Hello,

We run robotics courses at vocational colleges and want our own teaching kit: a small radio-driven tracked rover with a gripper arm on its nose. Trainees build it, drive it, break it and repair it with hand tools. We need 20 kits a year, made to order.

It should pick 40 mm blocks of up to 0.15 kg off the floor and drop them into a box with a 150 mm rim. We want at least 0.4 m/s on the flat, a 15° ramp with a block in the jaws, and turns on the spot. It must straddle cable ducts 30 mm high. A session lasts an hour, indoors and dry.

Trainees will drive it into walls and close the jaws on table legs. A jammed track or jaw must not burn anything out, and the jaws must take a 15 N knock from the side. One hand switch has to stop every drive. The mechanisms should be in plain view.

Some things are fixed. Our packs are three-cell lithium, 11.1 V, 2.5 Ah, 126 x 36 x 23 mm, with 30 A Powerpole plugs, charged off the rover. Our handsets have four proportional channels. Our sensors bolt to the 1.5 inch robotics pattern: 12.7 mm holes at 19.05 mm pitch, with small holes for M3 around them. With the arm lowered, the rover goes into a crate 500 x 350 x 200 mm inside. One person carries several, so keep each under 3 kg.

We aim at €1,500 a kit for parts and work, with no more than €2,000 of tooling in all.

The kits will come from a general job shop with welding, sheet metal, machining and 3D printing. It has regular suppliers for mouldings, castings, circuit boards, coatings, profiles and catalogue parts.

Please send us a proposal.

Regards,
Course equipment purchasing

---

## What trainees will do to it

I size everything at the brief's limit: 3 kg of rover and 0.15 kg of block, 30.9 N in all.

- **Ramp:** 30.9 × sin 15° = 8.0 N, plus about 15% track drag, 4.6 N. That is 6.3 N a track.
- **Turn on the spot:** no wheels stand between the sprockets, so the weight rests under these four, 228.6 mm apart lengthwise, 254 mm across and 341.7 mm corner to corner. With friction of 0.8, scrubbing takes 0.8 × 30.9 / 2 × 228.6 / 341.7 = 8.3 N a track. Drag makes it 10.6 N.
- **Arm level:** the block hangs at most 181 mm from the tilt axis, 0.27 N m. The arm, about 0.24 kg centred 70 mm out, adds 0.16.
- **Knock:** 15 N at 181 mm is 2.7 N m sideways.

Four channels cover speed, steering, tilt and grip. None is left for a wrist, so the wrist is rigid and a block tilts with the arm. For dropping into a box that is acceptable.

## Choices that shape the rover

| Question | Chosen | Rejected, and why |
|---|---|---|
| Frame | Two rails and a cross member of 38.1 mm pattern channel | A folded tub hides the drives, and its single side wall gives an overhung sprocket only one bearing seat |
| Tracks | Bought 2 inch link chain | Own links: 1,160 a year, and a mould would take the tooling money |
| Arm pivot | Held on both sides | On the servo's output alone, 2.7 N m over some 10 mm of bearing spacing is 270 N; over 40 mm it is 68 N |
| Jaws | Parallel linkage | Simple pivots 82 mm behind the pads would tilt each pad 14° on a 40 mm block |
| Jaw overload | Slip clutch | Relying on the servo leaves it stalled for as long as the trainee holds the stick |

The bay between the rails is 152.4 mm. Two 57 mm gearmotors fit nose outward, with 26 mm between them. Each track overlaps its rail by 12.7 mm in plan, passing over and under it, which saves 25 mm of width. The pack stands behind the middle to balance the arm.

## Driving, and being driven into walls

A 12-tooth sprocket on 27.4 mm links has a pitch radius of 52.9 mm. The ramp needs 6.3 × 0.0529 = 0.33 N m a side and the turn 0.56. A 100:1 gearmotor rated 0.44 N m covers the ramp, but the turn only in short bursts. At 100 rpm the track runs at 12 × 27.4 × 100/60 = 548 mm/s; on 11.1 V it is about 0.5 m/s.

Unlimited, the motor stalls at 2.8 N m. The driver cuts each bridge at 2 A, which leaves 1.0 N m. A track can put only about 0.7 on the floor, so the limit never spoils normal driving.

Each sprocket hangs 14 mm outside its rail's outer bearing. The idler axle has a second bearing in the inner wall, 36 mm away. On the drive side a small bearing in the motor mount keeps most of that load off the gearbox. The toothed ring has two rows of notched teeth that taper to 1.4 mm, so they find their lanes in the links when a turn pushes the track sideways.

A slotted post with two rollers lifts the top run and sets its tension.

## Lifting and gripping

The tilt servo swings with the arm, between two side plates. It needs 0.43 N m and is rated 0.65, with 1.3 at stall. Its output is fixed to one support; a stub on its case runs in a ball bearing on the other.

This servo has no clutch, and with the jaws pressed on the floor it would stall at 1.5 A. Its current goes roughly with torque: the rated 0.65 N m draws 1.5 × 0.65 / 1.3 = 0.75 A, and the block held level 1.5 × 0.43 / 1.3 = 0.50 A. So the controller board must measure this current and cut the servo's supply after a second above 0.75 A, until the tilt stick is moved back. The current sensor and the switch for it aren't in the model yet.

The gripper is laminated from 2.5 mm sheet, two plates to the palm and two to each finger. A ten-tooth pinion turns one crank, toothed at 23 to the full circle, which turns the other. The 33.5 mm links open the pads to 52.7 mm.

A 70 N spring presses the pinion on a fibre washer. The washer works at a mean radius of 3.9 mm and the spring's end at 3.1, so with friction of 0.29 it slips at 70 × 7.0 mm × 0.29 = 0.14 N m. The servo is rated 0.2. With the jaws nearly shut, their weakest place, each pad presses with 0.14 × 2.3 / 2 / 0.0327 = 4.9 N. Holding 1.5 N between two pads then needs friction of 0.15, which rubber gives easily.

## Making twenty a year without moulds

| Pieces | Material | Process, and what it asks |
|---|---|---|
| Rails, cross member | Aluminium 6063-T6 | Extruded channel, drilled; bearing holes reamed |
| Tilt supports | Aluminium 6063-T6 | Sliced from angle, milled |
| Connectors, pillars, posts, hubs, motor mounts | Aluminium 6061-T6 | Milled or turned; bearing seats bored in one chucking |
| Shaft couplers | Aluminium 7075-T6 | Turned and slit |
| Gripper, side plates, floor, carrier | Aluminium 5052-H32 | Laser-cut; bends at one thickness inside; pivots reamed, crank teeth milled |
| Axles, collars, spacers, sleeves | Stainless 303 | Turned; flats milled |
| Pinion; pivot sleeves | Phosphor bronze; brass | Hobbed; turned |
| Rollers | Acetal | Turned |
| End caps, arm base, trays, receiver holder | PETG | Filament printed, one flat face down |
| Sprocket rings, jaws, wrist housing | PA12 | Powder printed, so notches need no supports |
| Sprocket discs, clamp plates | ABS | Printed |
| Motor driver's case | Resin | Printed |
| Two boards | FR4 | Four layers, bought to drawing |

Motors, servos, bearings, tracks, receiver, plugs and switch come from catalogues.

## Power and loose leads

The pack feeds a plug pair, a 10 A fuse and one toggle switch, then the driver and the controller. The controller makes 6 V for the servos. Wires pass the rails in snap bushes, and the supply pair is tied to the battery tray, so slack cannot be pushed towards the turning coupler. Servo leads hang in a loop at the arm. A thermistor under the pack lets the driver stop the tracks at 60 °C.

## Building it, and taking it apart again

Trainees build each rail with its bearings, motor and shafts, then join the rails through the cross member. Posts, switch and the carrier with its boards follow, then arm base, floor and tray. The arm is built on the bench. Sprockets go on next, and the tracks are closed with their last pins.

The driver's board has two screws of its own, so it stays fixed while its wires are clamped with the cover off. A track opens when a push rivet is prised out and its pin drawn. The pack lifts out on a ribbon.

## Check against the brief

- **40 mm block from the floor:** met; with the arm fully lowered the pads' lower edge is 5 mm up. Opened fully, the jaws ride 18 mm up, so wide, low objects are out of reach.
- **Box with 150 mm rim:** to be tested, as there is little room. With the tracks against the box and the arm at 45°, the grip servo passes 7 mm above the rim and the block hangs about 18 mm inside it, but it falls past the servo with under 1 mm to spare. The fingers must grow a little, and lift and floor reach be worked out again.
- **0.15 kg:** met, at 0.43 of 0.65 N m.
- **15 N knock:** to be tested; the pivot sees about 68 N.
- **Driven into walls:** not shown. With the arm down the jaws hit first, with 0.4 J at 0.5 m/s; the load on fingers and tilt gears has to be worked out, then tested.
- **0.4 m/s:** met, about 0.44 m/s with drag and a nearly flat pack.
- **15° ramp:** met, at 0.33 of 0.44 N m.
- **Turns on the spot:** missed as a lasting load; 0.56 N m is over the rated 0.44, though under the driver's 1.0, and grippy carpet asks for more. The gearmotor must give way to one of the same speed with a higher rating.
- **30 mm duct:** met; the lowest bolt tips are 35.9 mm up.
- **One hour:** to be tested; a mean draw of 2 A gives 1.25 h.
- **Jams:** missed for tilt, to be tested for tracks and grip. The clutch's slip depends on friction, and the firmware of driver and controller is still to be written. The tilt servo can stall if the jaws are pressed on the floor; its cut-out has still to be added to the controller board. It starts from 0.75 A and one second, and both figures have to be settled by test. Once cut off, the arm sinks.
- **One switch:** missed. It does stop all four drives, and as there is no brake, the arm sinks when it is off. But the lever has to be reached beside the running track, where fingers can be drawn in. Before release the toggle must move well away from both tracks, which the model doesn't have yet. Still to be worked out are a mount between the tracks that a hand reaches from above, clear of the arm and its leads, and a new way for the wire from the fuse and the two switched wires.
- **Packs, hole pattern:** met; the tray's pocket is 127.6 mm long for the 126 mm pack, with foam against its sides, and the channel has 12.7 mm holes at 19.05 mm with 3.6 mm ones for M3.
- **Handsets:** to be tested; the receiver has to be bought to suit their radio link.
- **Mechanisms in view:** met for tracks, arm and gripper; the drive couplers sit inside the rails and show mainly from below, and the driver's case is closed over its terminals. Whether that is plain enough is still to be asked of the buyer. Nothing is sealed against water.
- **Hand tools:** met for all that is screwed; bearings, clinch nuts and pivot sleeves are pressed in and need a vice, and the wrist's inserts a soldering iron.
- **Crate:** met, at about 441 x 307 x 179 mm with the arm lowered.
- **Under 3 kg:** estimated at 2.3 kg; to be weighed.
- **€1,500 and €2,000 of tooling:** not costed; prices from the shop and its suppliers are needed before release. Bought tracks, stock profiles, laser-cut sheet and printing serve it, since none needs a mould.

design.py (build123d, millimetres) builds the pieces and their assembly, and ends with product, the parts list, where each made piece names the folder of its shop programs. Its other words: bodies: what moves as one, the first standing still; joins: how the copies of a body hold; joints: a tree, each at 0 in the pose drawn; stops: copies that meet at the end of a range; loops: pins that close a linkage; couples: gears, screws, belts and cables; rolls: how it runs on the floor; cables: drawn only; order: each copy with the way it comes from, and how far; show: about six seconds of the product at work; along: threaded on before the wire is fixed; carries: the load of its use; yearly: how many are made in a year; spec: the ratings, loads, sizes and flows of such a product; drives: what moves each axis; tools: tool points with their payload. Part 1 of 4:

FILE: design.py
"""Tracked rover with a tilting gripper arm. The gripper end is the front, at -x."""
from math import acos, atan2, ceil, cos, degrees, dist, hypot, pi, radians, sin, sqrt, tan

from build123d import *


# ---- Screw holes
M2_CLEAR, M25_CLEAR, M3_CLEAR, M3_CLOSE, M4_CLOSE = 2.4, 2.9, 3.4, 3.2, 4.3
PILOT_29, INSERT_D = 2.3, 4  # for a thread-forming screw 2.9, and an M3 heat-set insert
WASHER_T, TAPPED_DEEP, LEAD_IN = 0.5, 8.5, 0.3
CLINCH_HOLE, PRINT_GAP = 4.2, 0.3

# ---- Track: a bought chain of 29 modular links a side, 2 inches wide, on 12-tooth sprockets
PITCH, TRACK_W, TRACK_Y = 27.4, 50.8, 127
KNUCKLE_R, KNUCKLE_GAP = 3.5, 0.3
DECK_LOW, DECK_TOP, DECK_NOTCH, DECK_NOSE = 2.7, 4.2, 3.8, 0.5
RIBS, RIB_PITCH, RIB_T, RIB_DEEP, RIB_JOG = 6, 8.4, 1.6, 3.3, 7
CROSS_RIB_DEEP, LINK_DRAFT = 1, 1
PAD_SKIN, PAD_FACE, KNOB_STEP, KNOB_GROOVE, KNOB_DRAFT = 0.9, 8, 4.3, 0.8, 6
PIN_D, PIN_BORE = 4, 2.6  # the hollow hinge pin
CAP_D, CAP_T = 7, 1.2
RIVET_D, RIVET_SLIT, BARB_D, BARB_AT, BARB_L = 2.5, 0.9, 3.2, 4.5, 1.5  # a cap is a push rivet, with a barb all round
TEETH = 12
PITCH_R = PITCH / 2 / sin(pi / TEETH)
CHORD_R = PITCH_R * cos(pi / TEETH)
AXLE_Z = PITCH_R + PAD_FACE
FRONT_RISE = 12.8  # slope of the top run from the idler to the peak
TOOTH_W, TOOTH_RISE, DRUM_WALL = 3.6, 1.6, 2.6
TOOTH_TIP, TOOTH_NOTCH = 1.4, 2.2  # a tooth tapers to this width from the floor of its notch, and so finds its 4.8 lane from 1.7 off
DRUM_R = CHORD_R - KNUCKLE_R - 0.5
DISC_T, DISC_WEB = 3, 5.5  # a disc's thickness, and its outer face from the sprocket's middle
DISC_WINDOW = [(16, 0), (33, -5), (41, 0), (33, 5)]
RIM_SCREW_R, CLAMP_W, CLAMP_T = 38, 22, 4

# ---- Frame: 1.5 inch pattern channel
CHANNEL, WALL, CHANNEL_R = 38.1, 2.3, 1.5
LEG_TIP_R = 0.4  # the die rounds the edges of both legs
HOLE_PITCH, BIG_HOLE, SMALL_HOLE = 19.05, 12.7, 3.6
RING_R = 9.78  # the 0.770 inch hub pattern
RING_D = RING_R * cos(pi / 4)
OUTER_D = HOLE_PITCH * cos(pi / 4)  # the 1.5 inch hub pattern
RAIL_HOLES, CROSS_HOLES = 13, 7
RAIL_SEATS = (0, RAIL_HOLES - 1)
RAIL_L, BAY = (RAIL_HOLES + 1) * HOLE_PITCH, (CROSS_HOLES + 1) * HOLE_PITCH
RAIL_IN = BAY / 2
RAIL_Y, RAIL_OUT = RAIL_IN + CHANNEL / 2, RAIL_IN + CHANNEL
RAIL_LOW, RAIL_TOP = AXLE_Z - CHANNEL / 2, AXLE_Z + CHANNEL / 2
AXLE_X = 6 * HOLE_PITCH
END_HOLE = HOLE_PITCH - OUTER_D  # last small hole from a channel's end
CONNECTOR_W, CONNECTOR_H, CONNECTOR_T, CONNECTOR_BORE, KEY_HOLE = 33.3, 33, 10, 14.5, 2.5
CONNECTOR_WAIST = (13, 20, 5)  # twice the depth, height and corner of the pocket in each side
END_CAP_T, END_CAP_BOW, END_CAP_EDGE = 3.5, 2, 0.8
PINCH_ROOM = 12.5  # radius that the cap's tongue leaves round the axle; the screw head beside it sweeps 10.9
FLOOR_T, FLOOR_FRONT, FLOOR_REAR, FLOOR_W = 1.2, -100, 122, 160
CARRIER_L, CARRIER_W, CARRIER_T, CARRIER_TOP = 114.3, 152, 2, 76
WIRE_HOLE = (43, -21)
PILLAR_X, PILLAR_Y = 2 * HOLE_PITCH + OUTER_D, RAIL_IN - END_HOLE
SPARE_Y = 62  # a second hole beside each corner screw of the carrier; the near front one has a spare bolt
PILLAR_W, PILLAR_T, PILLAR_H = 12, 2 * END_HOLE, CARRIER_TOP - CARRIER_T - RAIL_LOW
PILLAR_SHIFT = -2  # from the end holes to the middle of the block
PILLAR_SIDE_HOLES = [(2.5 * HOLE_PITCH, AXLE_Z), (3 * HOLE_PITCH - RING_D, AXLE_Z - RING_D)]
BRACKET_Y, BRACKET_W, BRACKET_H, BRACKET_T, BRACKET_DEEP, GUSSET_W = -9.5, 26, 14, 2.5, 7.5, 6.2
BACKING_T, BACKING_SINK = 6.5, 3
STAY_D, STAY_L = 6, 33.4  # between the cross member's walls
BRACKET_BOLTS = [(-END_HOLE, AXLE_Z - OUTER_D), (-OUTER_D, AXLE_Z - OUTER_D)]
BRACKET_X = -AXLE_X + CHANNEL / 2
BRACKET_FEET = [(BRACKET_X + BRACKET_DEEP / 2, BRACKET_Y + s * (BRACKET_W - GUSSET_W) / 2) for s in (-1, 1)]

# ---- Posts and top rollers. A post sets its track's tension: each millimetre up takes out 0.66 of slack, and a whole hole 6.7
POST_W, POST_T, POST_HOLES, POST_TIP = 9.5, 6.35, range(-1, 9), 3.8
POST_BOLTS = [(2 * HOLE_PITCH - OUTER_D, AXLE_Z - OUTER_D), (HOLE_PITCH + RING_D, AXLE_Z + RING_D)]
POST_PITCH = dist(*POST_BOLTS) / 2
POST_WAY = tuple((b - a) / (2 * POST_PITCH) for a, b in zip(*POST_BOLTS))
POST_SLOTS, POST_DOWN, POST_UP = (0, 2), 2, 5  # the holes under the two bolt heads are slots for that much travel
ROLLER_D, SLEEVE_D, SLEEVE_BORE, ROLLER_BORE = 10, 6, 3.2, 6.1
OUTER_SLEEVE_L, INNER_SLEEVE_L, ROLLER_PLAY = 27, 11, 0.4

# ---- Drives: FR188 flanged bearings on 1/4 inch D-shafts
SHAFT_BORE, SHAFT_D, SHAFT_FLAT, SHAFT_END = 6.35, 6.33, 2.7, 146.5
AXLE_L, DRIVE_SHAFT_L = 82, 55.5
BEARING_W, FLANGE_D, FLANGE_T, BEARING_PRESS = 4.76, 13.9, 1.14, 0.012  # an N7 seat, with retaining compound
HUB_D, HUB_T, HUB_PILOT, HUB_FLAT = 25.4, 5.6, 10.7, SHAFT_FLAT + 0.02
HUB_FACE = TRACK_Y - DISC_WEB
HUB_NECK = HUB_FACE - HUB_T - RAIL_OUT - FLANGE_T
COLLAR_D, COLLAR_L, END_COLLAR_D, END_COLLAR_L = 12, 7, 13.5, 10
SPACER_D, SPACER_L, SPACER_BORE = 8.5, 3, 6.5
KEY_AT = FLANGE_T + SPACER_L + COLLAR_L / 2  # the idler's inner set screw, from the rail
COUPLER_D, COUPLER_L, COUPLER_Y, COUPLER_STEP = 17, 19.5, 80.7, 9
SLIT_W, SLIT_END, JAW_SEAT = 1, -5.5, 4.5  # the coupler's slits, and the seat of its screw heads from the axis
PINCH_SCREWS = [(4, M4_CLOSE, 7.5, 4.8, 4.5), (3, M3_CLEAR, 6, 5.3, 14.8)]  # thread, hole, well, x, z
MOTOR_D, GEARBOX_L, MOTOR_L, MOTOR_PILOT, MOTOR_PCD = 22, 23, 57, 10, 17
MOTOR_SHAFT_D, MOTOR_SHAFT_L, MOTOR_FLAT = 4, 17, 1.5
MOUNT_D, MOUNT_T, MOUNT_SINK, MOUNT_WELL = 25, 6, 2.5, 4.3  # the wells of the M2 heads are as wide as the spigot allows
MOTOR_BEARING, SPIGOT_D, MOUNT_LIP, MOUNT_RECESS = (4, 10, 4), 12.66, 8.5, (10.2, 2.5)  # an MR104 in the mount's spigot
MOTOR_FACE, MOTOR_PLUG = RAIL_IN - MOUNT_T, 38
GEARBOX_FLANGE, GEARBOX_RIVET, SLEEVE_LIP, SEAM = 3.5, (2.2, 0.8), (0.5, 1.5), 0.3  # SEAM: width and depth of the joints in bought cases
# The driver cuts each motor at 2 A, which gives 1.0 N m: more than a track can put on the floor (0.7), and 116 MPa in the D-shaft
FREE_AMPS, STALL_AMPS, LIMIT_AMPS, STALL_TORQUE = 0.3, 5, 2, 2.8
LIMIT_TORQUE = round(STALL_TORQUE * (LIMIT_AMPS - FREE_AMPS) / (STALL_AMPS - FREE_AMPS), 1)

# ---- Arm: x runs along it from the tilt axis, y toward the left track, z square to both
TILT_Z, TILT_POSE, TILT_RANGE = 124.5, 46, (-47, 80)
PLATE_T = 2.5
BASE_L, BASE_W, BASE_T, BASE_SCREW_Y = 38, 54, 7, 22.5
BASE_BEVEL, BASE_SINK = (5, 5.5, 33), 3  # back, down, width: the front edge makes way for the lowered arm
SUPPORT_W, SUPPORT_T, SUPPORT_Y, SUPPORT_FOOT, SUPPORT_EYE = 24, 3, 31.5, 15, 9
SUPPORT_H = TILT_Z - RAIL_TOP
SUPPORT_SCREWS = (RING_D, HOLE_PITCH + RING_D)  # up through the cross member into each foot
NUT_STRIP = (33, 7, 4)
SUPPORT_WINDOW = (16, 3.5, 34, 3)  # width, bottom, top, corner
TILT_HUB_D, TILT_HUB_T, TILT_PCD, TILT_RING_T, TILT_NECK = 22, 3.5, 15, 2.5, 3.7
TILT_HUB_Y = SUPPORT_Y - SUPPORT_T - TILT_RING_T  # outer face of each hub
TILT_SCREW_ANGLES = (0, 90, 180)
STUB_D, STUB_BEARING, STUB_PASS = 5, (5, 10, 3), 8.5
SERVO_L, SERVO_W, SERVO_H, SERVO_SHAFT, SERVO_LUG = 40.4, 20, 36.5, 10, 26  # standard servo
SERVO_BOTTOM, LUG_T, SERVO_CAP = 19.5, 3, 5
SERVO_MID = SERVO_L / 2 - SERVO_SHAFT
LUG_HOLES = [(SERVO_MID + a * 24, b * 5) for a in (-1, 1) for b in (-1, 1)]  # 48 x 10 lug pattern
SIDE_IN, SIDE_W, SIDE_REAR, SIDE_NOSE, SIDE_CORNER = 9.5, 28, -19.5, 48.5, 12
STANDOFF_L, LEAD_NOTCH = 16, 4
HOUSING_SCREWS, HOUSING_BOLT = [(42.5, -8), (42.5, 8)], (41.5, 0)
SIDE_SPARE_HOLES, SIDE_SPARE_D = [(46.3, z) for z in (-9, -5, 5, 9)], 2
WRIST_Z, FLANGE_X, WRIST_BOLT_R = 20, 53.5, 10.5  # the wrist is rigid: a block with four inserts in its face
HOUSING_REAR, HOUSING_HEAD, HOUSING_W, HOUSING_TOP, HOUSING_HUMP, INSERT_DEEP = 38.3, 45.5, 29, 27.5, 4, 6.5
LEDGE_W, LEDGE_T, LEDGE_Z, LEDGE_NOSE = 24, 3, 1, 58.5
TIE_X, TIE_W, TIE_T, TIE_ROOM = 38.7, 2.5, 1, 2.7  # the tie round the far side plate, and the room in it for the grip servo's lead
TILT_SPLINE, GRIP_SPLINE, GRIP_SPLINE_L, SPLINE_TEETH, SPLINE_DEEP = 5.9, 4.9, 3.5, 25, 0.25

# ---- Gripper
PALM_LOW, PALM_TOP = WRIST_Z - PLATE_T, WRIST_Z + PLATE_T
MODULE, CRANK_TEETH, PINION_TEETH, PINION_SHIFT, BACKLASH = 1.25, 23, 10, 0.4, 0.12
CRANK_AT, GUIDE_AT = (99, MODULE * CRANK_TEETH / 2), (120.5, 5)
LINK_L, LINK_POSE, LINK_OPEN = 33.5, 14.5, 87.6
EYE_R, BAR_W, CRANK_BAR_W, CRANK_RIM = 4, 3.6, 9, 15
PIVOT_HOLE, PIVOT_D, LINK_HOLE, PIVOT_BORE = 4, 4.03, 4.1, 3.1
PIVOT_L = 4 * PLATE_T + 2 * WASHER_T + 0.4
PINION_Y, PINION_CENTRES = -8.5, 21.1
PINION_X = CRANK_AT[0] - sqrt(PINION_CENTRES**2 - (CRANK_AT[1] + PINION_Y) ** 2)
PINION_HUB_D, PINION_LOW, PINION_FACE = 10, 7.5, (13.8, 20)
# Slip clutch: 70 N of spring press the pinion on a fibre washer on the servo's horn. It slips at 0.14 N m, under the servo's rated 0.2
GRIP_STALL, CLUTCH_SLIP = 0.4, 0.14
HORN_D, HORN_LOW, HORN_RECESS, FRICTION_WASHER = 12, 2, 0.5, (10, 5, 1)
PINION_BORE, PINION_WELL, PINION_FLOOR, SPLINE_SCREW_HOLE = 4.5, 7.8, 2, 2.2
CLUTCH_POST_D, CLUTCH_HEAD_D, CLUTCH_HEAD_T = 4.46, 7.7, 1.5
SPRING_WIRE, SPRING_D, SPRING_COILS, SPRING_FREE = 1.2, 7.4, 4, 12.2
HORN_TOP = PINION_LOW - FRICTION_WASHER[2]
SPRING_L = PINION_FACE[1] - CLUTCH_HEAD_T - PINION_LOW - PINION_FLOOR
PALM_OUTLINE = [(61.2, 10.5), (78.5, 22), (109.5, 22), (125.5, 8)]
PALM_EYE, PALM_WEB = 18, 4
FOOT_W, FOOT_L, FOOT_H, FOOT_BOLTS = 22, 13.5, 12, [(65, -6.5), (65, 6.5)]
FOOT_X = FLANGE_X + PLATE_T
FINGER_GUIDE = (GUIDE_AT[0] - CRANK_AT[0], GUIDE_AT[1] - CRANK_AT[1])  # from the finger's crank pivot
FINGER_TIP = (49.5, -11.5)
JAW_R, JAW_EAR, JAW_FACE, JAW_BACK, JAW_RUBBER = 8, 2, 9, 3.5, 1
JAW_PLATE = (2 * JAW_R, 13, 1.5)  # length, height and thickness of the face, which stands proud of both ears
HANGER_LEG, HANGER_NOSE, HANGER_ROOT, HANGER_W, HANGER_TOP_R = -11, 88, 33, 47, 15
MESH_FLOAT = 0.6  # each way, in the slots under the grip servo's lugs
HANGER_EYE = (64.5, 0, 11)
GRIP_SERVO = (28.8, 13.8, 27.5, 6.9)  # length, width, height, shaft from its end
GRIP_SERVO_TOP, GRIP_LUG_T = 1.5, 2
GRIP_SERVO_MID = PINION_Y + GRIP_SERVO[0] / 2 - GRIP_SERVO[3]
GRIP_LUGS = [(PINION_X, GRIP_SERVO_MID + s * 18) for s in (-1, 1)]

# ---- Electrics
SUPPLY_VOLTS = 11.1
BOARD_T, BOARD_CORNER, CONTROLLER_HOLE_D = 1.6, 2, 2.7
PIN_PITCH, TERMINAL_PITCH, DRIVER_TERMINAL_PITCH = 2.54, 5.08, 3.81
CONTROLLER_AT, CONTROLLER_SIZE, TRAY_H = (2, 31), (89, 84), 10.4
CONTROLLER_TOP = CARRIER_TOP + TRAY_H + BOARD_T
CONTROLLER_HOLES = [(-40.5, -38), (40.5, -38), (36, 38), (-30, 38)]
TERMINALS = [(40.5, 22, 0), (40.5, 6.5, 0), (40.5, -9, 0), (-40.2, 33, 180)]  # x, y, way the wires leave
SOCKETS = {"Digital socket": (-14.7, 30.5, 10, PIN_PITCH), "Serial socket": (10, 30.5, 8, PIN_PITCH), "Power socket": (-8.4, -18, 8, PIN_PITCH), "Analogue socket": (12.7, -18, 6, PIN_PITCH)}
RADIO_SOCKETS = [(-29, 13.5), (-29, -8.5)]
SERVO_HEADER, SERVO_WAYS, SERVO_USED = (3.5, 36.8), 12, range(7, 11)
PIN_ROWS = {"Digital pins": (-3, 26.8, 18), "Power pins": (-8.4, -21.7, 8), "Analogue pins": (12.7, -21.7, 6)}
SENSOR_HEADER, SENSOR_WAYS = (16.5, -30.2), 3
DRIVER_AT, DRIVER_SIZE, DRIVER_PLATE = (0.5, -40.5), (48, 41.6), (70, 59, 4, -41.5)  # plate: length, width, thickness, y
DRIVER_WINDOW = (34, 42)
DRIVER_Z = CARRIER_TOP + DRIVER_PLATE[2]
CASE_L, CASE_W, CASE_H, CASE_WALL, CASE_FLOOR, CASE_BOSS, CASE_LEDGE = 52, 45.6, 20, 1.6, 2.5, 4.5, 0.4
CASE_SCREWS = [(a * 20.5, b * 18) for a in (-1, 1) for b in (-1, 1)]
COVER_PAIR, BOARD_PAIR = CASE_SCREWS[::3], CASE_SCREWS[1:3]  # one diagonal holds the cover; the other holds the board while the cover is off
BOARD_BUSH = (4, 2.2, 3)  # under each screw of the board's pair
CASE_WELL, WELL_D = CASE_BOSS + BOARD_T + BOARD_BUSH[2], 4.8
CASE_EARS = [(a * 30.5, b * 16.5) for a in (-1, 1) for b in (-1, 1)]
PLATE_BOLTS = [(-29, -16), (29, -16), (-25, -67), (25, -67)]
DRIVER_TERMINAL_X, DRIVER_HEADER_X, DRIVER_WAYS, DRIVER_USED = 19.8, -17.5, 9, (0, 1, 2, 3, 5.5, 7.5)
DRIVER_USB_X, DRIVER_LAMPS = -11.5, (-5, 0, 5)
BRIDGE_X, BRIDGE_Y, BRIDGE_SIZE, BRIDGE_SPAN = 5.8, 9.1, (16, 17.2, 2.3), 19  # a MultiPowerSO-30 for each track motor
DRIVER_TOP = DRIVER_Z + CASE_BOSS + BOARD_T
MAST_AT, MAST_D, MAST_L = (PILLAR_X, -PILLAR_X), 6.35, 31
HOLDER_SIZE, HOLDER_AT, HOLDER_WALL, HOLDER_EAR_T = (12.5, 27, 43), (-1, 18.5), 2.4, 4
SLOT_X, SLOT_W, SLOT_H, SLOT_WALL, SLOT_FLOOR = 77.1, 37.4, 36, 2.5, 2
FOAM_L, FOAM_T, FOAM_W = 122, 6, 8  # closed-cell sponge, 20 kPa at a quarter of squeeze: each strip presses with about 17 N
PACK_RIBS, PACK_RIB_H = 45, 8  # pitch and height of the ribs that centre the pack's foot
SLOT_BOLTS, SLOT_EAR = [(SLOT_X, -71.5), (SLOT_X, 71.5)], 8  # outside the end walls
BATTERY_SIZE, BATTERY_Y = (23, 126, 36), 1
END_WALL, END_PLAY, NEAR_WALL_H, FAR_WALL_H = 3, 0.8, 15, 32  # the walls that stop the pack; its leads leave over the near one
POCKET_L = BATTERY_SIZE[1] + 2 * END_PLAY
SLOT_L = POCKET_L + 2 * END_WALL
SLOT_END = BATTERY_Y + SLOT_L / 2
SUPPLY_D, ANCHOR_X, ANCHOR_H, ANCHOR_SINK = 3.2, 75.6, 27, 1.2  # the supply pair, and the tie that holds it to the far wall
ANCHOR_W = 2 * SUPPLY_D + PRINT_GAP
RIBBON_W, RIBBON_T, RIBBON_START, RIBBON_TAB = 15, 0.4, 0, 8  # lifts the far end of the pack
THERMISTOR_SIZE = (12, 5, 1.2)  # in the tray's floor, under the pack
GUARD_AT, GUARD_SIZE = (61.7, 71), (6, 9.4, 36)
SWITCH_X, SWITCH_THROW, SWITCH_PLATE_T = 2 * HOLE_PITCH, 16, 0.6
WIRE_HOLES = {-1: (0, 5), 1: (0, 1, 4, 5)}  # large holes of each inner wall, from the middle
SPLICE_AT, SPLICE_L = (47, 91, 50.5), 24
FUSE_SIZE, FUSE_LUG, FUSE_LEAD = (24, 12, 14), (6.5, 8, 2), 6.5  # the holder; its lug's reach to the bolt, width and thickness; its leads above the bolt
FUSE_BOLT = (3 * HOLE_PITCH - OUTER_D, AXLE_Z - OUTER_D)  # in the right rail's outer wall
PLUG_AT, PLUG_TURN, PLUG_W, PLUG_L = (105, 17, 90), 22, 7.9, 24.6


# ---- Patterns and outlines
def polar(r, angle, centre=(0, 0)):
    return centre[0] + r * cos(radians(angle)), centre[1] + r * sin(radians(angle))


def ring(r, count, start=0):
    return [polar(r, start + k * 360 / count) for k in range(count)]


def row(count, pitch):
    return [(k - (count - 1) / 2) * pitch for k in range(count)]


def corners(x, y):
    return [(a * x, b * y) for a in (-1, 1) for b in (-1, 1)]


def channel_holes(count):
    """The large and the small holes of one face of the pattern channel, as (along, across)."""
    large = [(s, 0) for s in row(count, HOLE_PITCH)]
    around = [(0, -RING_R), (0, RING_R), *corners(RING_D, RING_D), *corners(OUTER_D, OUTER_D)]
    return large, [(s + a, b) for s, _ in large for a, b in around] + [(s, 0) for s in row(count + 1, HOLE_PITCH)]


CLINCH_NUTS = [(CONTROLLER_AT[0] + x, CONTROLLER_AT[1] + y) for x, y in CONTROLLER_HOLES]


def carrier_holes():
    """Two strips of the channel pattern, with every second large hole made small."""
    large, small = channel_holes(CROSS_HOLES)
    strips = (-2 * HOLE_PITCH, 2 * HOLE_PITCH)
    big = [(x, s) for x in strips for s, _ in large[::2] if dist((x, s), WIRE_HOLE) > BIG_HOLE]
    little = [(x + t, s) for x in strips for s, t in small + large[1::2]]
    kept_clear = [(WIRE_HOLE, 10), *[(p, 6.6) for p in CLINCH_NUTS], *[(p, 5.6) for p in PLATE_BOLTS]]
    return big + [WIRE_HOLE], [p for p in little if all(dist(p, q) > room for q, room in kept_clear)] + PLATE_BOLTS + corners(PILLAR_X, SPARE_Y)


def spline_points(d):
    """The serrations of a servo's output."""
    return [polar(d / 2 - SPLINE_DEEP * (k % 2), k * 180 / SPLINE_TEETH) for k in range(2 * SPLINE_TEETH)]


def gear(teeth, shift, backlash, first):
    """An involute wheel, 20 degrees, with a tooth centred on the angle first."""
    r, attack = MODULE * teeth / 2, radians(20)
    base, root, tip = r * cos(attack), r + MODULE * (shift - 1.25), r + MODULE * (shift + 1)
    at_pitch = (MODULE * (pi / 2 + 2 * shift * tan(attack)) - backlash) / (2 * r) + tan(attack) - attack

    def half(radius):
        a = acos(min(base / radius, 1))
        return degrees(at_pitch - tan(a) + a)

    flank = (base, (2 * base + tip) / 3, tip)
    with BuildSketch(mode=Mode.PRIVATE) as wheel:
        with BuildLine():
            for k in range(teeth):
                mid = first + k * 360 / teeth
                for s in (-1, 1):
                    Line(polar(root, mid + s * half(base)), polar(base, mid + s * half(base)))
                    ThreePointArc(*[polar(q, mid + s * half(q)) for q in flank])
                Line(polar(tip, mid - half(tip)), polar(tip, mid + half(tip)))
                Line(polar(root, mid + half(base)), polar(root, mid + 360 / teeth - half(base)))
        make_face()
    return wheel.sketch


def meet(a, ra, b, rb):
    """The point at ra from a and rb from b, to the left of the way from a to b."""
    d = dist(a, b)
    turn = degrees(acos((ra**2 + d**2 - rb**2) / (2 * ra * d)))
    return polar(ra, heading(a, b) + turn, a)


def heading(a, b):
    return degrees(atan2(b[1] - a[1], b[0] - a[0]))


def track_pins():
    """The pins of one track as (x, z): up round the idler, over the peak, down round the drive and back along the floor."""
    front, rear, step = (-AXLE_X, AXLE_Z), (AXLE_X, AXLE_Z), 360 / TEETH
    idler = [polar(PITCH_R, 270 - k * step, front) for k in range(7)]
    floor = [(-AXLE_X + k * PITCH, PAD_FACE) for k in range(8, 0, -1)]
    phase = heading(rear, meet(rear, PITCH_R, floor[0], PITCH))
    drive = [polar(PITCH_R, phase + k * step, rear) for k in range(5, -1, -1)]
    rise = [polar(k * PITCH, FRONT_RISE, idler[-1]) for k in range(1, 6)]
    peak = meet(rise[-1], PITCH, drive[0], 3 * PITCH)
    fall = [polar(k * PITCH, heading(peak, drive[0]), peak) for k in range(3)]
    return idler + rise + fall + drive + floor, phase


PINS, DRIVE_PHASE = track_pins()
PEAK = PINS[11:13]


def roller_height():
    """How far up the post, from its lower bolt, the roller touches the ribs of the top link."""
    normal = polar(1, heading(*PEAK) + 90)
    rise = sum((p - q) * n for p, q, n in zip(PEAK[0], POST_BOLTS[0], normal))
    return (rise - RIB_DEEP - ROLLER_D / 2) / sum(w * n for w, n in zip(POST_WAY, normal))


ROLLER_UP = roller_height()
ROLLER_AT = tuple(p + w * ROLLER_UP for p, w in zip(POST_BOLTS[0], POST_WAY))
UP = (Align.CENTER, Align.CENTER, Align.MIN)
DOWN = (Align.CENTER, Align.CENTER, Align.MAX)


def at(x, y, z, way=(0, 0, 1), x_dir=None):
    """A place whose z axis points along way."""
    return Location(Plane((x, y, z), x_dir or ((0, 1, 0) if abs(way[0]) > 0.9 else (1, 0, 0)), way))


def bore(places, d, depth=None):
    """Cuts round holes down the z axis of each place: through all, or to a depth."""
    with Locations(*places):
        Hole(d / 2, depth)


# ---- Frame
def channel_section():
    """Corners of the extruded section as (across, up, radius)."""
    o, i, tip = CHANNEL / 2, CHANNEL / 2 - WALL, LEG_TIP_R
    return [(-o, -o, tip), (-i, -o, tip), (-i, i, 0.5), (i, i, 0.5), (i, -o, tip), (o, -o, tip), (o, o, CHANNEL_R), (-o, o, CHANNEL_R)]


def channel(count, seats=()):
    """seats: the large holes of the walls that are reamed for bearings."""
    large, small = channel_holes(count)
    with BuildPart() as p:
        with BuildSketch(Plane.YZ) as section:
            Polygon(*[c[:2] for c in channel_section()], align=None)
            for y, z, r in channel_section():
                fillet(section.vertices().sort_by_distance((y, z, 0))[0], r)
        extrude(amount=(count + 1) * HOLE_PITCH / 2, both=True)
        for plane in (Plane.XY, Plane.XZ):
            with BuildSketch(plane):
                for k, hole in enumerate(large):
                    with Locations(hole):
                        Circle((BIG_HOLE - BEARING_PRESS * (plane == Plane.XZ and k in seats)) / 2)
                with Locations(*small):
                    Circle(SMALL_HOLE / 2)
            extrude(amount=CHANNEL, both=True, mode=Mode.SUBTRACT)
    return p.part


def make_side_rail():
    return channel(RAIL_HOLES, RAIL_SEATS)


def make_cross_member():
    return channel(CROSS_HOLES)


def make_connector():
    """Sits in the end of the cross member; z = 0 is the face against the rail."""
    with BuildPart() as p:
        Box(CONNECTOR_W, CONNECTOR_H, CONNECTOR_T, align=UP)
        fillet(p.edges().filter_by(Axis.Z), 1)
        with BuildSketch():
            with GridLocations(CONNECTOR_W, 0, 2, 1):
                RectangleRounded(*CONNECTOR_WAIST)
        extrude(amount=CONNECTOR_T, mode=Mode.SUBTRACT)
        bore([(0, 0)], CONNECTOR_BORE)
        bore(corners(RING_D, RING_D), M3_CLEAR)
        bore([at(s * CONNECTOR_W / 2, t * OUTER_D, END_HOLE, (s, 0, 0)) for s, t in corners(1, 1)], 3, TAPPED_DEEP)
        bore([at(0, 0, KEY_AT, (0, 1, 0))], KEY_HOLE)  # lets a key reach the idler's inner collar
    return p.part


def make_pillar():
    """Ties carrier and floor to a rail; the end holes lie on the z axis."""
    with BuildPart() as p:
        with Locations((PILLAR_SHIFT, 0)):
            Box(PILLAR_W, PILLAR_T, PILLAR_H, align=UP)
        bore([at(0, 0, PILLAR_H), at(0, 0, 0, (0, 0, -1))], 3, TAPPED_DEEP)
        bore([at(x - PILLAR_X, 0, z - RAIL_LOW, (0, 1, 0)) for x, z in PILLAR_SIDE_HOLES], M3_CLEAR)
    return p.part


def make_end_cap():
    """Closes a rail; z = 0 is the rail's end and y is up."""
    half, inside = CHANNEL / 2, CHANNEL / 2 - WALL - PRINT_GAP
    with BuildPart() as p:
        with BuildSketch(Plane.XZ):
            with BuildLine():
                Polyline((-half, END_CAP_T), (-half, 0), (half, 0), (half, END_CAP_T))
                ThreePointArc((half, END_CAP_T), (0, END_CAP_T + END_CAP_BOW), (-half, END_CAP_T))
            make_face()
        extrude(amount=half, both=True)
        fillet(p.edges().filter_by(Axis.Z), CHANNEL_R)
        chamfer(p.faces().sort_by(Axis.Z)[-1].edges(), END_CAP_EDGE)
        with Locations((-inside + 1, -1), (inside - 1, -1)):  # locating lips
            Box(2, 30, 3, align=DOWN)
        with Locations((0, inside + PRINT_GAP - 4.25)):  # tongue for the screw
            Box(9, 8.5, 13.5, align=DOWN)
        bore([at(0, 0, -HOLE_PITCH, (1, 0, 0))], 2 * PINCH_ROOM)
        bore([at(0, half, -HOLE_PITCH / 2, (0, 1, 0))], PILOT_29, 12)
    return p.part


def make_floor():
    with BuildPart() as p:
        with BuildSketch():
            with Locations(((FLOOR_FRONT + FLOOR_REAR) / 2, 0)):
                RectangleRounded(FLOOR_REAR - FLOOR_FRONT, FLOOR_W, 4)
        extrude(amount=FLOOR_T)
        bore(corners(PILLAR_X, PILLAR_Y) + SLOT_BOLTS + BRACKET_FEET + [GUARD_AT], M3_CLEAR)
    return p.part


def make_carrier():
    large, small = carrier_holes()
    with BuildPart() as p:
        with BuildSketch():
            RectangleRounded(CARRIER_L, CARRIER_W, 2)
            with Locations(*large):
                Circle(BIG_HOLE / 2, mode=Mode.SUBTRACT)
            with Locations(*small):
                Circle(SMALL_HOLE / 2, mode=Mode.SUBTRACT)
        extrude(amount=CARRIER_T)
        bore(CLINCH_NUTS, CLINCH_HOLE)
    return p.part


BRACKET_HOLES = [at(0, y - BRACKET_Y, z - RAIL_LOW, (-1, 0, 0)) for y, z in BRACKET_BOLTS]


def make_backing_plate():
    with BuildPart() as p:
        Box(BACKING_T, BRACKET_W, BRACKET_H, align=(Align.MIN, Align.CENTER, Align.MIN))
        with Locations(*BRACKET_HOLES):
            CounterBoreHole(M3_CLEAR / 2, 3, BACKING_SINK)
    return p.part


def make_floor_bracket():
    """The gussets also keep its two nuts from turning."""
    feet = [(x - BRACKET_X, y - BRACKET_Y) for x, y in BRACKET_FEET]
    with BuildPart() as p:
        Box(BRACKET_T, BRACKET_W, BRACKET_H, align=(Align.MIN, Align.CENTER, Align.MIN))
        bore(BRACKET_HOLES, M3_CLEAR)
        with Locations(*feet):
            Box(BRACKET_DEEP, GUSSET_W, BRACKET_H, align=UP)
        bore([at(x, y, 0, (0, 0, -1)) for x, y in feet], PILOT_29, 10)
    return p.part


def make_post():
    """x runs up the post from its lower bolt."""
    low, high = POST_HOLES[0] * POST_PITCH - POST_W / 2, ROLLER_UP + POST_TIP
    with BuildPart() as p:
        with BuildSketch():
            with Locations(((low + high) / 2, 0)):
                SlotOverall(high - low, POST_W)
            with Locations(*[(k * POST_PITCH + (POST_DOWN - POST_UP) / 2, 0) for k in POST_SLOTS]):
                SlotCenterToCenter(POST_DOWN + POST_UP, SMALL_HOLE, mode=Mode.SUBTRACT)
        extrude(amount=POST_T)
        bore([(k * POST_PITCH, 0) for k in POST_HOLES if k not in POST_SLOTS], SMALL_HOLE)
        bore([(ROLLER_UP, 0)], SLEEVE_BORE)
    return p.part


def mouths(part, d):
    """The edges of a bore along z that lie in the end faces."""
    box = part.bounding_box()
    rims = part.edges().filter_by(GeomType.CIRCLE).filter_by(lambda e: abs(2 * e.radius - d) < 0.001)
    return rims.filter_by(lambda e: min(e.center().Z - box.min.Z, box.max.Z - e.center().Z) < 0.001)


def tube(outer, inner, length, edge=0.0, lead_in=False):
    with BuildPart() as p:
        Cylinder(outer / 2, length, align=UP)
        if edge:
            chamfer(p.edges().filter_by(GeomType.CIRCLE), edge)
        bore([(0, 0)], inner)
        if lead_in:
            chamfer(mouths(p.part, inner), LEAD_IN)
    return p.part


def make_stay():
    return tube(STAY_D, SLEEVE_BORE, STAY_L, LEAD_IN, True)


def make_outer_sleeve():
    return tube(SLEEVE_D, SLEEVE_BORE, OUTER_SLEEVE_L, LEAD_IN, True)


def make_inner_sleeve():
    return tube(SLEEVE_D, SLEEVE_BORE, INNER_SLEEVE_L, LEAD_IN, True)


def make_outer_roller():
    return tube(ROLLER_D, ROLLER_BORE, OUTER_SLEEVE_L - ROLLER_PLAY, 0.4, True)


def make_inner_roller():
    return tube(ROLLER_D, ROLLER_BORE, INNER_SLEEVE_L - ROLLER_PLAY, 0.4, True)


# ---- Drives. Shaft flats and set screws look toward +x
def d_shaft(length):
    with BuildPart() as p:
        Cylinder(SHAFT_D / 2, length, align=UP)
        chamfer(p.edges().filter_by(GeomType.CIRCLE), 0.4)
        with Locations((SHAFT_FLAT + 1, 0)):
            Box(2, SHAFT_D, length, align=UP, mode=Mode.SUBTRACT)
    return p.part


def make_idler_axle():
    return d_shaft(AXLE_L)


def make_drive_shaft():
    return d_shaft(DRIVE_SHAFT_L)


def collar(d, length):
    blank = tube(d, SHAFT_BORE, length, 0.4, True)
    with BuildPart() as p:
        add(blank)
        bore([at(d / 2, 0, length / 2, (1, 0, 0))], 3, d / 2)
    return p.part


def make_collar():
    return collar(COLLAR_D, COLLAR_L)


def make_end_collar():
    return collar(END_COLLAR_D, END_COLLAR_L)


def make_spacer():
    return tube(SPACER_D, SPACER_BORE, SPACER_L, 0.2)


def make_coupler():
    """Two slit clamps, each with its screw; z = 0 is the motor's end. Drawn to 3 kN, the M4 holds 3.9 N m on the 4 mm shaft."""
    blank = tube(COUPLER_D, MOTOR_SHAFT_D, COUPLER_L, 0.4, True)
    with BuildPart() as p:
        add(blank)
        bore([(0, 0, COUPLER_L)], SHAFT_BORE, COUPLER_L - COUPLER_STEP)
        chamfer(mouths(p.part, SHAFT_BORE), LEAD_IN)
        for thread_d, hole, well, x, z in PINCH_SCREWS:
            top = [at(x, -COUPLER_D / 2, z, (0, -1, 0))]
            bore(top, thread_d)
            bore(top, hole, COUPLER_D / 2)
            bore(top, well, COUPLER_D / 2 - JAW_SEAT)
        with Locations((SLIT_END, 0)):
            Box(COUPLER_D, SLIT_W, COUPLER_L, align=(Align.MIN, Align.CENTER, Align.MIN), mode=Mode.SUBTRACT)
        with Locations((0, 0, COUPLER_STEP)):  # parts the two jaws
            Box(COUPLER_D, COUPLER_D, SLIT_W, align=(Align.CENTER, Align.MAX, Align.MIN), mode=Mode.SUBTRACT)
    return p.part


def make_hub():
    """Slides on the shaft and is driven by its flat. z = 0 is the face that carries the sprocket; the neck bears on the bearing's inner ring."""
    with BuildPart() as p:
        Cylinder(HUB_D / 2, HUB_T, align=DOWN)
        Cylinder(BIG_HOLE / 2 - 0.1, HUB_PILOT, align=UP)
        chamfer(p.edges().filter_by(GeomType.CIRCLE).filter_by(lambda e: e.radius > 10 or e.center().Z > 1), 0.4)
        Cylinder(SPACER_D / 2, HUB_T + HUB_NECK, align=DOWN)
        with BuildSketch():
            Circle(SHAFT_BORE / 2)
            with Locations((HUB_FLAT, 0)):
                Rectangle(2, SHAFT_BORE, align=(Align.MIN, Align.CENTER), mode=Mode.SUBTRACT)
        extrude(amount=HUB_PILOT, both=True, mode=Mode.SUBTRACT)
        with Locations(at(0, 0, HUB_PILOT), at(0, 0, -HUB_T - HUB_NECK, (0, 0, -1))):
            CounterSinkHole(HUB_FLAT - 0.1, SHAFT_BORE / 2 + LEAD_IN, 2, 90)
        bore(corners(RING_D, RING_D), 3)
    return p.part


def make_motor_mount():
    """z = 0 is the motor's face. The spigot sits in the rail's reamed hole, in line with the outer bearing, and holds the shaft's inner bearing."""
    top, seat = MOUNT_T + WALL, MOTOR_BEARING[1] - BEARING_PRESS
    with BuildPart() as p:
        Cylinder(MOUNT_D / 2, MOUNT_T, align=UP)
        Cylinder(SPIGOT_D / 2, top, align=UP)
        chamfer(p.edges().filter_by(GeomType.CIRCLE).filter_by(lambda e: e.radius > 10 or e.center().Z > MOUNT_T + 1), LEAD_IN)
        bore([(0, 0)], MOUNT_LIP)
        bore([(0, 0, top)], seat, MOTOR_BEARING[2])
        bore([at(0, 0, 0, (0, 0, -1))], *MOUNT_RECESS)
        chamfer(mouths(p.part, seat) + mouths(p.part, MOUNT_RECESS[0]), LEAD_IN)
        bore(corners(RING_D, RING_D), 3)
        with Locations(*[(x, y, MOUNT_T) for x, y in ring(MOTOR_PCD / 2, 4)]):
            CounterBoreHole(M2_CLEAR / 2, MOUNT_WELL / 2, MOUNT_SINK)
    return p.part


def make_sprocket_ring():
    """Two rows of teeth on a twelve-sided drum, with lugs inside; a tooth gap lies on +x."""
    half, to_corner = 180 / TEETH, 1 / cos(pi / TEETH)
    top, heel = CHORD_R + TOOTH_RISE, PITCH / 2 - KNUCKLE_R
    flank = [(DRUM_R - 1, heel + 2), (CHORD_R - 1.5, heel + 0.1), (top, heel - 1.2), (top, 3.5), (CHORD_R - TOOTH_NOTCH, 2)]
    side = [(DRUM_R - 1, TOOTH_W / 2), (CHORD_R - TOOTH_NOTCH, TOOTH_W / 2), (top, TOOTH_TIP / 2)]
    with BuildPart() as tooth:
        with BuildSketch():  # notched for the link's cross rib
            Polygon(*[(x, -y) for x, y in flank], *flank[::-1], align=None)
        extrude(amount=TOOTH_W, both=True)
        with BuildSketch(Plane.XZ):  # tapered on both sides, to lead the link's ribs in
            Polygon(*[(x, -z) for x, z in side], *side[::-1], align=None)
        extrude(amount=PITCH, both=True, mode=Mode.INTERSECT)
    with BuildPart() as p:
        with BuildSketch():
            RegularPolygon(DRUM_R * to_corner, TEETH)
        extrude(amount=RIB_PITCH + TOOTH_W / 2, both=True)
        with Locations((0, 0, -RIB_PITCH), (0, 0, RIB_PITCH)), PolarLocations(0, TEETH, half):
            add(tooth.part)
        bore(ring(PITCH_R, TEETH), 2 * KNUCKLE_R + 0.1)  # seats of the knuckles
        with BuildSketch():
            RegularPolygon((DRUM_R - DRUM_WALL) * to_corner, TEETH)
        extrude(amount=TRACK_W, both=True, mode=Mode.SUBTRACT)
        with BuildSketch():  # lugs between the discs
            with PolarLocations(RIM_SCREW_R + 3, TEETH):
                SlotCenterToCenter(6, 6.5)
        extrude(amount=DISC_WEB - DISC_T, both=True)
        bore(ring(RIM_SCREW_R, TEETH), M25_CLEAR)
    return p.part


def make_sprocket_disc():
    """One of the pair that clamps a ring; z = 0 is the face of its boss, against its twin."""
    with BuildPart() as p:
        with BuildSketch(Plane.XY.offset(DISC_WEB)) as web:
            RegularPolygon((DRUM_R - DRUM_WALL - 0.5) / cos(pi / TEETH), TEETH)
            with PolarLocations(0, TEETH, 180 / TEETH):
                Polygon(*DISC_WINDOW, align=None, mode=Mode.SUBTRACT)
            fillet(web.vertices(), 0.6)
        extrude(amount=-DISC_T)
        Cylinder(HUB_D / 2 + 1, DISC_WEB, align=UP)
        bore([(0, 0)], BIG_HOLE)
        chamfer(mouths(p.part, BIG_HOLE), 0.5)
        bore(corners(RING_D, RING_D), M3_CLEAR)
        bore(ring(RIM_SCREW_R, TEETH), M25_CLEAR)
    return p.part


def make_clamp_plate():
    with BuildPart() as p:
        with BuildSketch():
            RectangleRounded(CLAMP_W, CLAMP_W, 4)
        extrude(amount=CLAMP_T)
        bore([(0, 0)], SHAFT_BORE + 0.35)
        chamfer(mouths(p.part, SHAFT_BORE + 0.35), 0.5)
        bore(corners(RING_D, RING_D), M3_CLEAR)
    return p.part


# ---- Track. A link runs from its pin at x = 0 to the next at x = PITCH, with the tread toward +z
def link_ends():
    """The two ends of a link, which are alike: each one's place."""
    return Location(), Location((PITCH, 0, 0), (0, 0, 180))


def track_link():
    lean, wide = tan(radians(LINK_DRAFT)), RIB_PITCH / 2 - KNUCKLE_GAP
    nose = (-DECK_NOSE, sqrt(KNUCKLE_R**2 - DECK_NOSE**2))
    with BuildPart() as knuckles:
        with BuildSketch(Plane.XZ):
            with BuildLine():
                ThreePointArc(nose, (0, -KNUCKLE_R), (KNUCKLE_R, 0))
                Polyline((KNUCKLE_R, 0), (DECK_NOTCH, DECK_LOW), (DECK_NOTCH, DECK_TOP), (-DECK_NOSE + 0.1, DECK_TOP), nose)
            make_face()
        extrude(amount=TRACK_W / 2, both=True)
        with BuildSketch(Plane.YZ):
            with Locations(*[(c - RIB_PITCH / 4, 0) for c in row(RIBS, RIB_PITCH)]):
                edge = [(wide / 2 - 5 * lean, -5), (wide / 2, 0), (wide / 2 - 5 * lean, 5)]
                Polygon(*edge, *[(-y, -z) for y, z in edge], align=None)
        extrude(amount=5, both=True, mode=Mode.INTERSECT)
    near, a, b = KNUCKLE_GAP, (PITCH - RIB_JOG) / 2, (PITCH + RIB_JOG) / 2
    far = near + RIB_T
    with BuildPart() as p:
        with Locations((PITCH / 2, 0, DECK_LOW)):
            Box(PITCH - 2 * DECK_NOTCH, TRACK_W, DECK_TOP - DECK_LOW, align=UP)
        with Locations(*link_ends()):
            add(knuckles.part)
        with BuildSketch(Plane.XY.offset(DECK_LOW)):
            with Locations(*[(0, c) for c in row(RIBS, RIB_PITCH)]):
                Polygon((0, -far), (a, -far), (b, near), (PITCH, near), (PITCH, far), (b, far), (a, -near), (0, -near), align=None)
        extrude(amount=-DECK_LOW - RIB_DEEP, taper=LINK_DRAFT)
        with BuildSketch(Plane.XY.offset(DECK_LOW)):
            with Locations((PITCH / 2, 0)):
                Rectangle(RIB_T, TRACK_W - 1)
        extrude(amount=-DECK_LOW - CROSS_RIB_DEEP, taper=LINK_DRAFT)
    return p.part


LINKS = [at(a[0], 0, a[1], (a[1] - b[1], 0, b[0] - a[0]), (b[0] - a[0], 0, b[1] - a[1])) for a, b in zip(PINS, PINS[1:] + PINS[:1])]
PIN_ENDS = [at(x, s * TRACK_W / 2, z, (0, s, 0)) for x, z in PINS for s in (-1, 1)]


def make_track_chain():
    """The links and their pins as one closed loop. Each end of a pin has a groove all round its bore for a cap."""
    link = track_link()
    with BuildPart() as p:
        with Locations(*[at(x, 0, z, (0, 1, 0)) for x, z in PINS]):
            Cylinder(PIN_D / 2, TRACK_W)
        add([place * link for place in LINKS])
        bore(PIN_ENDS, PIN_BORE, BARB_AT)
        with Locations(*PIN_ENDS), Locations((0, 0, 0.05 - BARB_AT)):
            Cylinder(BARB_D / 2 + 0.05, BARB_L + 0.5, align=DOWN, mode=Mode.SUBTRACT)
    return p.part

def make_track_pad():
    """A skin of rubber with four columns of diamond knobs, and a pointed lug over each knuckle."""
    half_w, lug_w = TRACK_W / 2 - 0.4, RIB_PITCH / 2 - 0.7
    dx, dy = KNOB_STEP - KNOB_GROOVE * 0.7, RIB_PITCH / 2 - KNOB_GROOVE * 0.7
    lugs = [(0, c - RIB_PITCH / 4) for c in row(RIBS, RIB_PITCH)]
    point = PITCH / 2 - 2.5 * KNOB_STEP + dx
    with BuildPart() as p:
        with BuildSketch(Plane.XY.offset(DECK_TOP)):
            with Locations((PITCH / 2, 0)):
                Rectangle(PITCH - 2 * DECK_NOTCH - 0.2, 2 * half_w)
            with Locations(*link_ends()), Locations(*lugs):
                Rectangle(DECK_NOTCH + 1, lug_w + 0.1, align=(Align.MIN, Align.CENTER))
        extrude(amount=PAD_SKIN)
        with BuildSketch(Plane.XY.offset(DECK_TOP + PAD_SKIN)):
            for column, x in enumerate(row(4, KNOB_STEP)):
                with Locations(*[(PITCH / 2 + x, c + (-1) ** column * RIB_PITCH / 4) for c in row(RIBS, RIB_PITCH)]):
                    Polygon((dx, 0), (0, dy), (-dx, 0), (0, -dy), align=None)
            with Locations(*link_ends()), Locations(*lugs):
                shoulder = point - lug_w / 2 * dx / dy
                Polygon((0.1, -lug_w / 2), (shoulder, -lug_w / 2), (point, 0), (shoulder, lug_w / 2), (0.1, lug_w / 2), align=None)
            Rectangle(3 * PITCH, 2 * half_w - 0.1, mode=Mode.INTERSECT)
        extrude(amount=PAD_FACE - DECK_TOP - PAD_SKIN, taper=KNOB_DRAFT)
    return p.part


def make_pin_cap():
    """A push rivet: it latches at any angle, and is prised out to open the track."""
    stem, tip = RIVET_D / 2, -BARB_AT - BARB_L
    with BuildPart() as p:
        with BuildSketch(Plane.XZ):
            head = [(stem, 0), (CAP_D / 2, 0), (CAP_D / 2, CAP_T - 0.45), (CAP_D / 2 - 1, CAP_T - 0.08), (0, CAP_T)]
            Polygon((0, tip), (stem - 0.2, tip), (BARB_D / 2, -BARB_AT), (stem, -BARB_AT), *head, align=None)
        revolve(axis=Axis.Z)
        Box(RIVET_SLIT, CAP_D, -tip, align=DOWN, mode=Mode.SUBTRACT)
    return p.part


# ---- Arm
def make_arm_base():
    """Spaces the feet of both supports, and covers them."""
    back, down, wide = BASE_BEVEL
    with BuildPart() as p:
        with BuildSketch():
            RectangleRounded(BASE_L, BASE_W, 4)
        extrude(amount=BASE_T)
        with Locations(*[(0, s * SUPPORT_Y) for s in (-1, 1)]):
            Box(SUPPORT_W + 2 * PRINT_GAP, 2 * (SUPPORT_FOOT + PRINT_GAP), SUPPORT_T, align=UP, mode=Mode.SUBTRACT)
        bore([at(x, y, 0, (0, 0, -1)) for x, y in corners(*SUPPORT_SCREWS)], 4, SUPPORT_T + 0.8)  # room for the screws' tips
        bore(corners(OUTER_D, OUTER_D) + [(0, -BASE_SCREW_Y), (0, BASE_SCREW_Y)], M3_CLEAR)
        bore([(-OUTER_D, s * OUTER_D, BASE_T) for s in (-1, 1)], 6.2, BASE_SINK)
        with BuildSketch(Plane.XZ):
            Polygon((-BASE_L / 2, BASE_T - down), (back - BASE_L / 2, BASE_T), (-BASE_L / 2, BASE_T), align=None)
        extrude(amount=wide / 2, both=True, mode=Mode.SUBTRACT)
    return p.part


def make_nut_strip():
    """Lies across the inside of the cross member, where no spanner would reach a nut."""
    with BuildPart() as p:
        with BuildSketch():
            RectangleRounded(*NUT_STRIP[:2], 1)
        extrude(amount=NUT_STRIP[2])
        bore([(-OUTER_D, 0), (OUTER_D, 0)], 3)
    return p.part


FOOT_SCREWS = [(0, SUPPORT_Y - BASE_SCREW_Y), *[(s * SUPPORT_SCREWS[0], SUPPORT_Y - SUPPORT_SCREWS[1]) for s in (-1, 1)]]


def make_tilt_support():
    """Cut from angle; z = 0 is the outer face, y is up and the foot runs toward +z."""
    wide, low, high, corner = SUPPORT_WINDOW
    with BuildPart() as p:
        with BuildSketch():
            Rectangle(SUPPORT_W, SUPPORT_H, align=(Align.CENTER, Align.MIN))
            with Locations((0, SUPPORT_H)):
                Circle(SUPPORT_W / 2)
                Circle(SUPPORT_EYE / 2, mode=Mode.SUBTRACT)
            with Locations((0, (low + high) / 2)):
                RectangleRounded(wide, high - low, corner, mode=Mode.SUBTRACT)
        extrude(amount=SUPPORT_T)
        Box(SUPPORT_W, SUPPORT_T, SUPPORT_FOOT, align=(Align.CENTER, Align.MIN, Align.MIN))
        bore([polar(TILT_PCD / 2, a, (0, SUPPORT_H)) for a in TILT_SCREW_ANGLES], M25_CLEAR)
        bore([at(x, 0, z, (0, -1, 0)) for x, z in FOOT_SCREWS], 3, SUPPORT_T)
    return p.part


TILT_SCREWS = [polar(TILT_PCD / 2, a) for a in TILT_SCREW_ANGLES]


def make_tilt_ring():
    blank = tube(TILT_HUB_D - 1, SUPPORT_EYE, TILT_RING_T)
    with BuildPart() as p:
        add(blank)
        bore(TILT_SCREWS, M25_CLEAR)
    return p.part


def make_drive_hub():
    """The tilt servo's metal hub, on its 25-tooth spline; z = 0 is the outer face."""
    blank = tube(TILT_HUB_D, M3_CLOSE, TILT_HUB_T, 0.3)
    with BuildPart() as p:
        add(blank)
        with BuildSketch(Plane.XY.offset(TILT_HUB_T)):
            Circle(4.5)
            Polygon(*spline_points(TILT_SPLINE), align=None, mode=Mode.SUBTRACT)
        extrude(amount=TILT_NECK)
        bore(ring(TILT_PCD / 2, 4), 2.5)
    return p.part


def make_idler_hub():
    """Seat of the MR105 bearing; z = 0 is the outer face."""
    blank = tube(TILT_HUB_D, STUB_PASS, TILT_HUB_T, 0.3)
    with BuildPart() as p:
        add(blank)
        bore([at(0, 0, 0, (0, 0, -1))], STUB_BEARING[1] - BEARING_PRESS, STUB_BEARING[2])
        chamfer(mouths(p.part, STUB_BEARING[1] - BEARING_PRESS), LEAD_IN)
        bore(TILT_SCREWS, 2.5)
    return p.part


def make_side_plate():
    with BuildPart() as p:
        with BuildSketch() as outline:
            with Locations(((SIDE_REAR + SIDE_NOSE) / 2, 0)):
                Rectangle(SIDE_NOSE - SIDE_REAR, SIDE_W)
            fillet(outline.vertices().group_by(Axis.X)[0], SIDE_CORNER)
            with Locations((SERVO_MID, 0)):
                RectangleRounded(SERVO_L + 0.5, SERVO_W + 0.5, 0.5, mode=Mode.SUBTRACT)
                SlotOverall(SERVO_L + 0.5 + 2 * LEAD_NOTCH, LEAD_NOTCH, mode=Mode.SUBTRACT)  # passes the servo's lead
            with Locations((SIDE_NOSE, 0)):
                Rectangle(7, 5, mode=Mode.SUBTRACT)
        extrude(amount=PLATE_T)
        bore(LUG_HOLES + HOUSING_SCREWS + [HOUSING_BOLT], M3_CLOSE)
        bore(SIDE_SPARE_HOLES, SIDE_SPARE_D)
    return p.part


FLANGE_BOLTS = [polar(WRIST_BOLT_R, a, (0, WRIST_Z)) for a in (0, 180, 90, 270)]  # y, z: the hanger's two, then the gripper's


def make_wrist_housing():
    """In the arm's coordinates: a tongue between the side plates, a head over them, and a ledge that locates the hanger."""
    half, under = HOUSING_W / 2, SIDE_W / 2 + 0.2
    with BuildPart() as p:
        with BuildSketch(Plane.YZ.offset(HOUSING_REAR)):
            Rectangle(2 * SIDE_IN, SIDE_W - 1)
        extrude(amount=FLANGE_X - HOUSING_REAR)
        with BuildSketch(Plane.YZ.offset(HOUSING_HEAD)):
            side = [(SIDE_IN, 0), (SIDE_IN, under), (half, under), (half, HOUSING_TOP - 3.5), (half - 5, HOUSING_TOP), (HOUSING_HUMP, FLANGE_BOLTS[2][1])]
            Polygon(*side, *[(-y, z) for y, z in side[::-1]], align=None)
            with Locations(FLANGE_BOLTS[2]):
                Circle(HOUSING_HUMP)
        extrude(amount=FLANGE_X - HOUSING_HEAD)
        with BuildSketch(Plane.YZ.offset(SIDE_NOSE + 0.5)):
            with Locations((0, LEDGE_Z)):
                Rectangle(LEDGE_W, LEDGE_T)
        extrude(amount=LEDGE_NOSE - SIDE_NOSE - 0.5)
        chamfer(p.faces().sort_by(Axis.X)[-1].edges(), 0.5)
        with Locations((TIE_X, -SIDE_IN)):  # way for the tie
            Box(TIE_W + 2 * PRINT_GAP, 2 * (TIE_T + PRINT_GAP), SIDE_W, mode=Mode.SUBTRACT)
        bore([at(FLANGE_X, y, z, (1, 0, 0)) for y, z in FLANGE_BOLTS], INSERT_D, INSERT_DEEP)
        bore([at(x, 0, z, (0, 1, 0)) for x, z in HOUSING_SCREWS], PILOT_29)
        bore([at(HOUSING_BOLT[0], 0, HOUSING_BOLT[1], (0, 1, 0))], M3_CLEAR)
    return p.part


# ---- Gripper
def bend_section(x, z, way):
    """A quarter bend of the gripper's sheet about (x, z), on the side given by way."""
    with BuildSketch(mode=Mode.PRIVATE) as s:
        with Locations((x, z)):
            Circle(2 * PLATE_T)
            Circle(PLATE_T, mode=Mode.SUBTRACT)
        with Locations((x + way[0] * PLATE_T, z + way[1] * PLATE_T)):
            Rectangle(2 * PLATE_T, 2 * PLATE_T, mode=Mode.INTERSECT)
    return s.sketch


def make_servo_hanger():
    """In the arm's coordinates: bolts to the wrist housing, and carries the grip servo in a fork that is open to the front."""
    x, z, root = FLANGE_X + 2 * PLATE_T, HANGER_LEG + PLATE_T, HANGER_ROOT / 2
    length, width = GRIP_SERVO[:2]
    with BuildPart() as p:
        with BuildSketch(Plane.YZ.offset(FLANGE_X)):
            Polygon((-root, z), (root, z), (root, z + 12), (HANGER_TOP_R, WRIST_Z), (-HANGER_TOP_R, WRIST_Z), (-root, z + 12), align=None)
            with Locations((0, WRIST_Z)):
                Circle(HANGER_TOP_R)
            with Locations(*FLANGE_BOLTS):
                Circle(M3_CLEAR / 2, mode=Mode.SUBTRACT)
            with Locations((0, LEDGE_Z)):
                RectangleRounded(LEDGE_W + 2 * PRINT_GAP, LEDGE_T + 2 * PRINT_GAP, 0.5, mode=Mode.SUBTRACT)
        extrude(amount=PLATE_T)
        with BuildSketch(Plane.XZ):
            add(bend_section(x, z, (-1, -1)))
        extrude(amount=root, both=True)
        with BuildSketch(Plane.XY.offset(HANGER_LEG)) as leg:
            side = [(x, root), (x + 2, root), (x + 12, HANGER_W / 2), (HANGER_NOSE, HANGER_W / 2)]
            Polygon(*[(a, -b) for a, b in side], *side[::-1], align=None)
            with Locations((PINION_X - width / 2 - MESH_FLOAT, GRIP_SERVO_MID)):
                RectangleRounded(2 * width, length + 0.5, 0.5, align=(Align.MIN, Align.CENTER), mode=Mode.SUBTRACT)
            fillet(leg.vertices().group_by(Axis.X)[-1], 2)
            with Locations(*GRIP_LUGS):
                SlotCenterToCenter(2 * MESH_FLOAT, M25_CLEAR, mode=Mode.SUBTRACT)
        extrude(amount=-PLATE_T)
        bore([(*HANGER_EYE[:2], HANGER_LEG)], HANGER_EYE[2], PLATE_T)
    return p.part


def make_palm_foot():
    """An angle on each side of the palm; the origin is its outside corner."""
    bend = 2 * PLATE_T
    with BuildPart() as p:
        with BuildSketch() as sole:
            with Locations((bend, 0)):
                Rectangle(FOOT_L - bend, FOOT_W, align=(Align.MIN, Align.CENTER))
            fillet(sole.vertices().group_by(Axis.X)[-1], 4.5)
        extrude(amount=PLATE_T)
        with BuildSketch(Plane.XZ):
            add(bend_section(bend, bend, (-1, -1)))
        extrude(amount=FOOT_W / 2, both=True)
        with BuildSketch(Plane.YZ) as back:
            with Locations((0, bend)):
                Rectangle(FOOT_W, FOOT_H - bend, align=(Align.CENTER, Align.MIN))
            fillet(back.vertices().group_by(Axis.Y)[-1], 6.5)
        extrude(amount=PLATE_T)
        bore([(x - FOOT_X, y, PLATE_T) for x, y in FOOT_BOLTS], M3_CLEAR, PLATE_T)
        bore([at(PLATE_T, 0, WRIST_BOLT_R - PLATE_T, (1, 0, 0))], M3_CLEAR, PLATE_T)
    return p.part


PALM_PIVOTS = [(x, s * y) for x, y in (CRANK_AT, GUIDE_AT) for s in (-1, 1)]
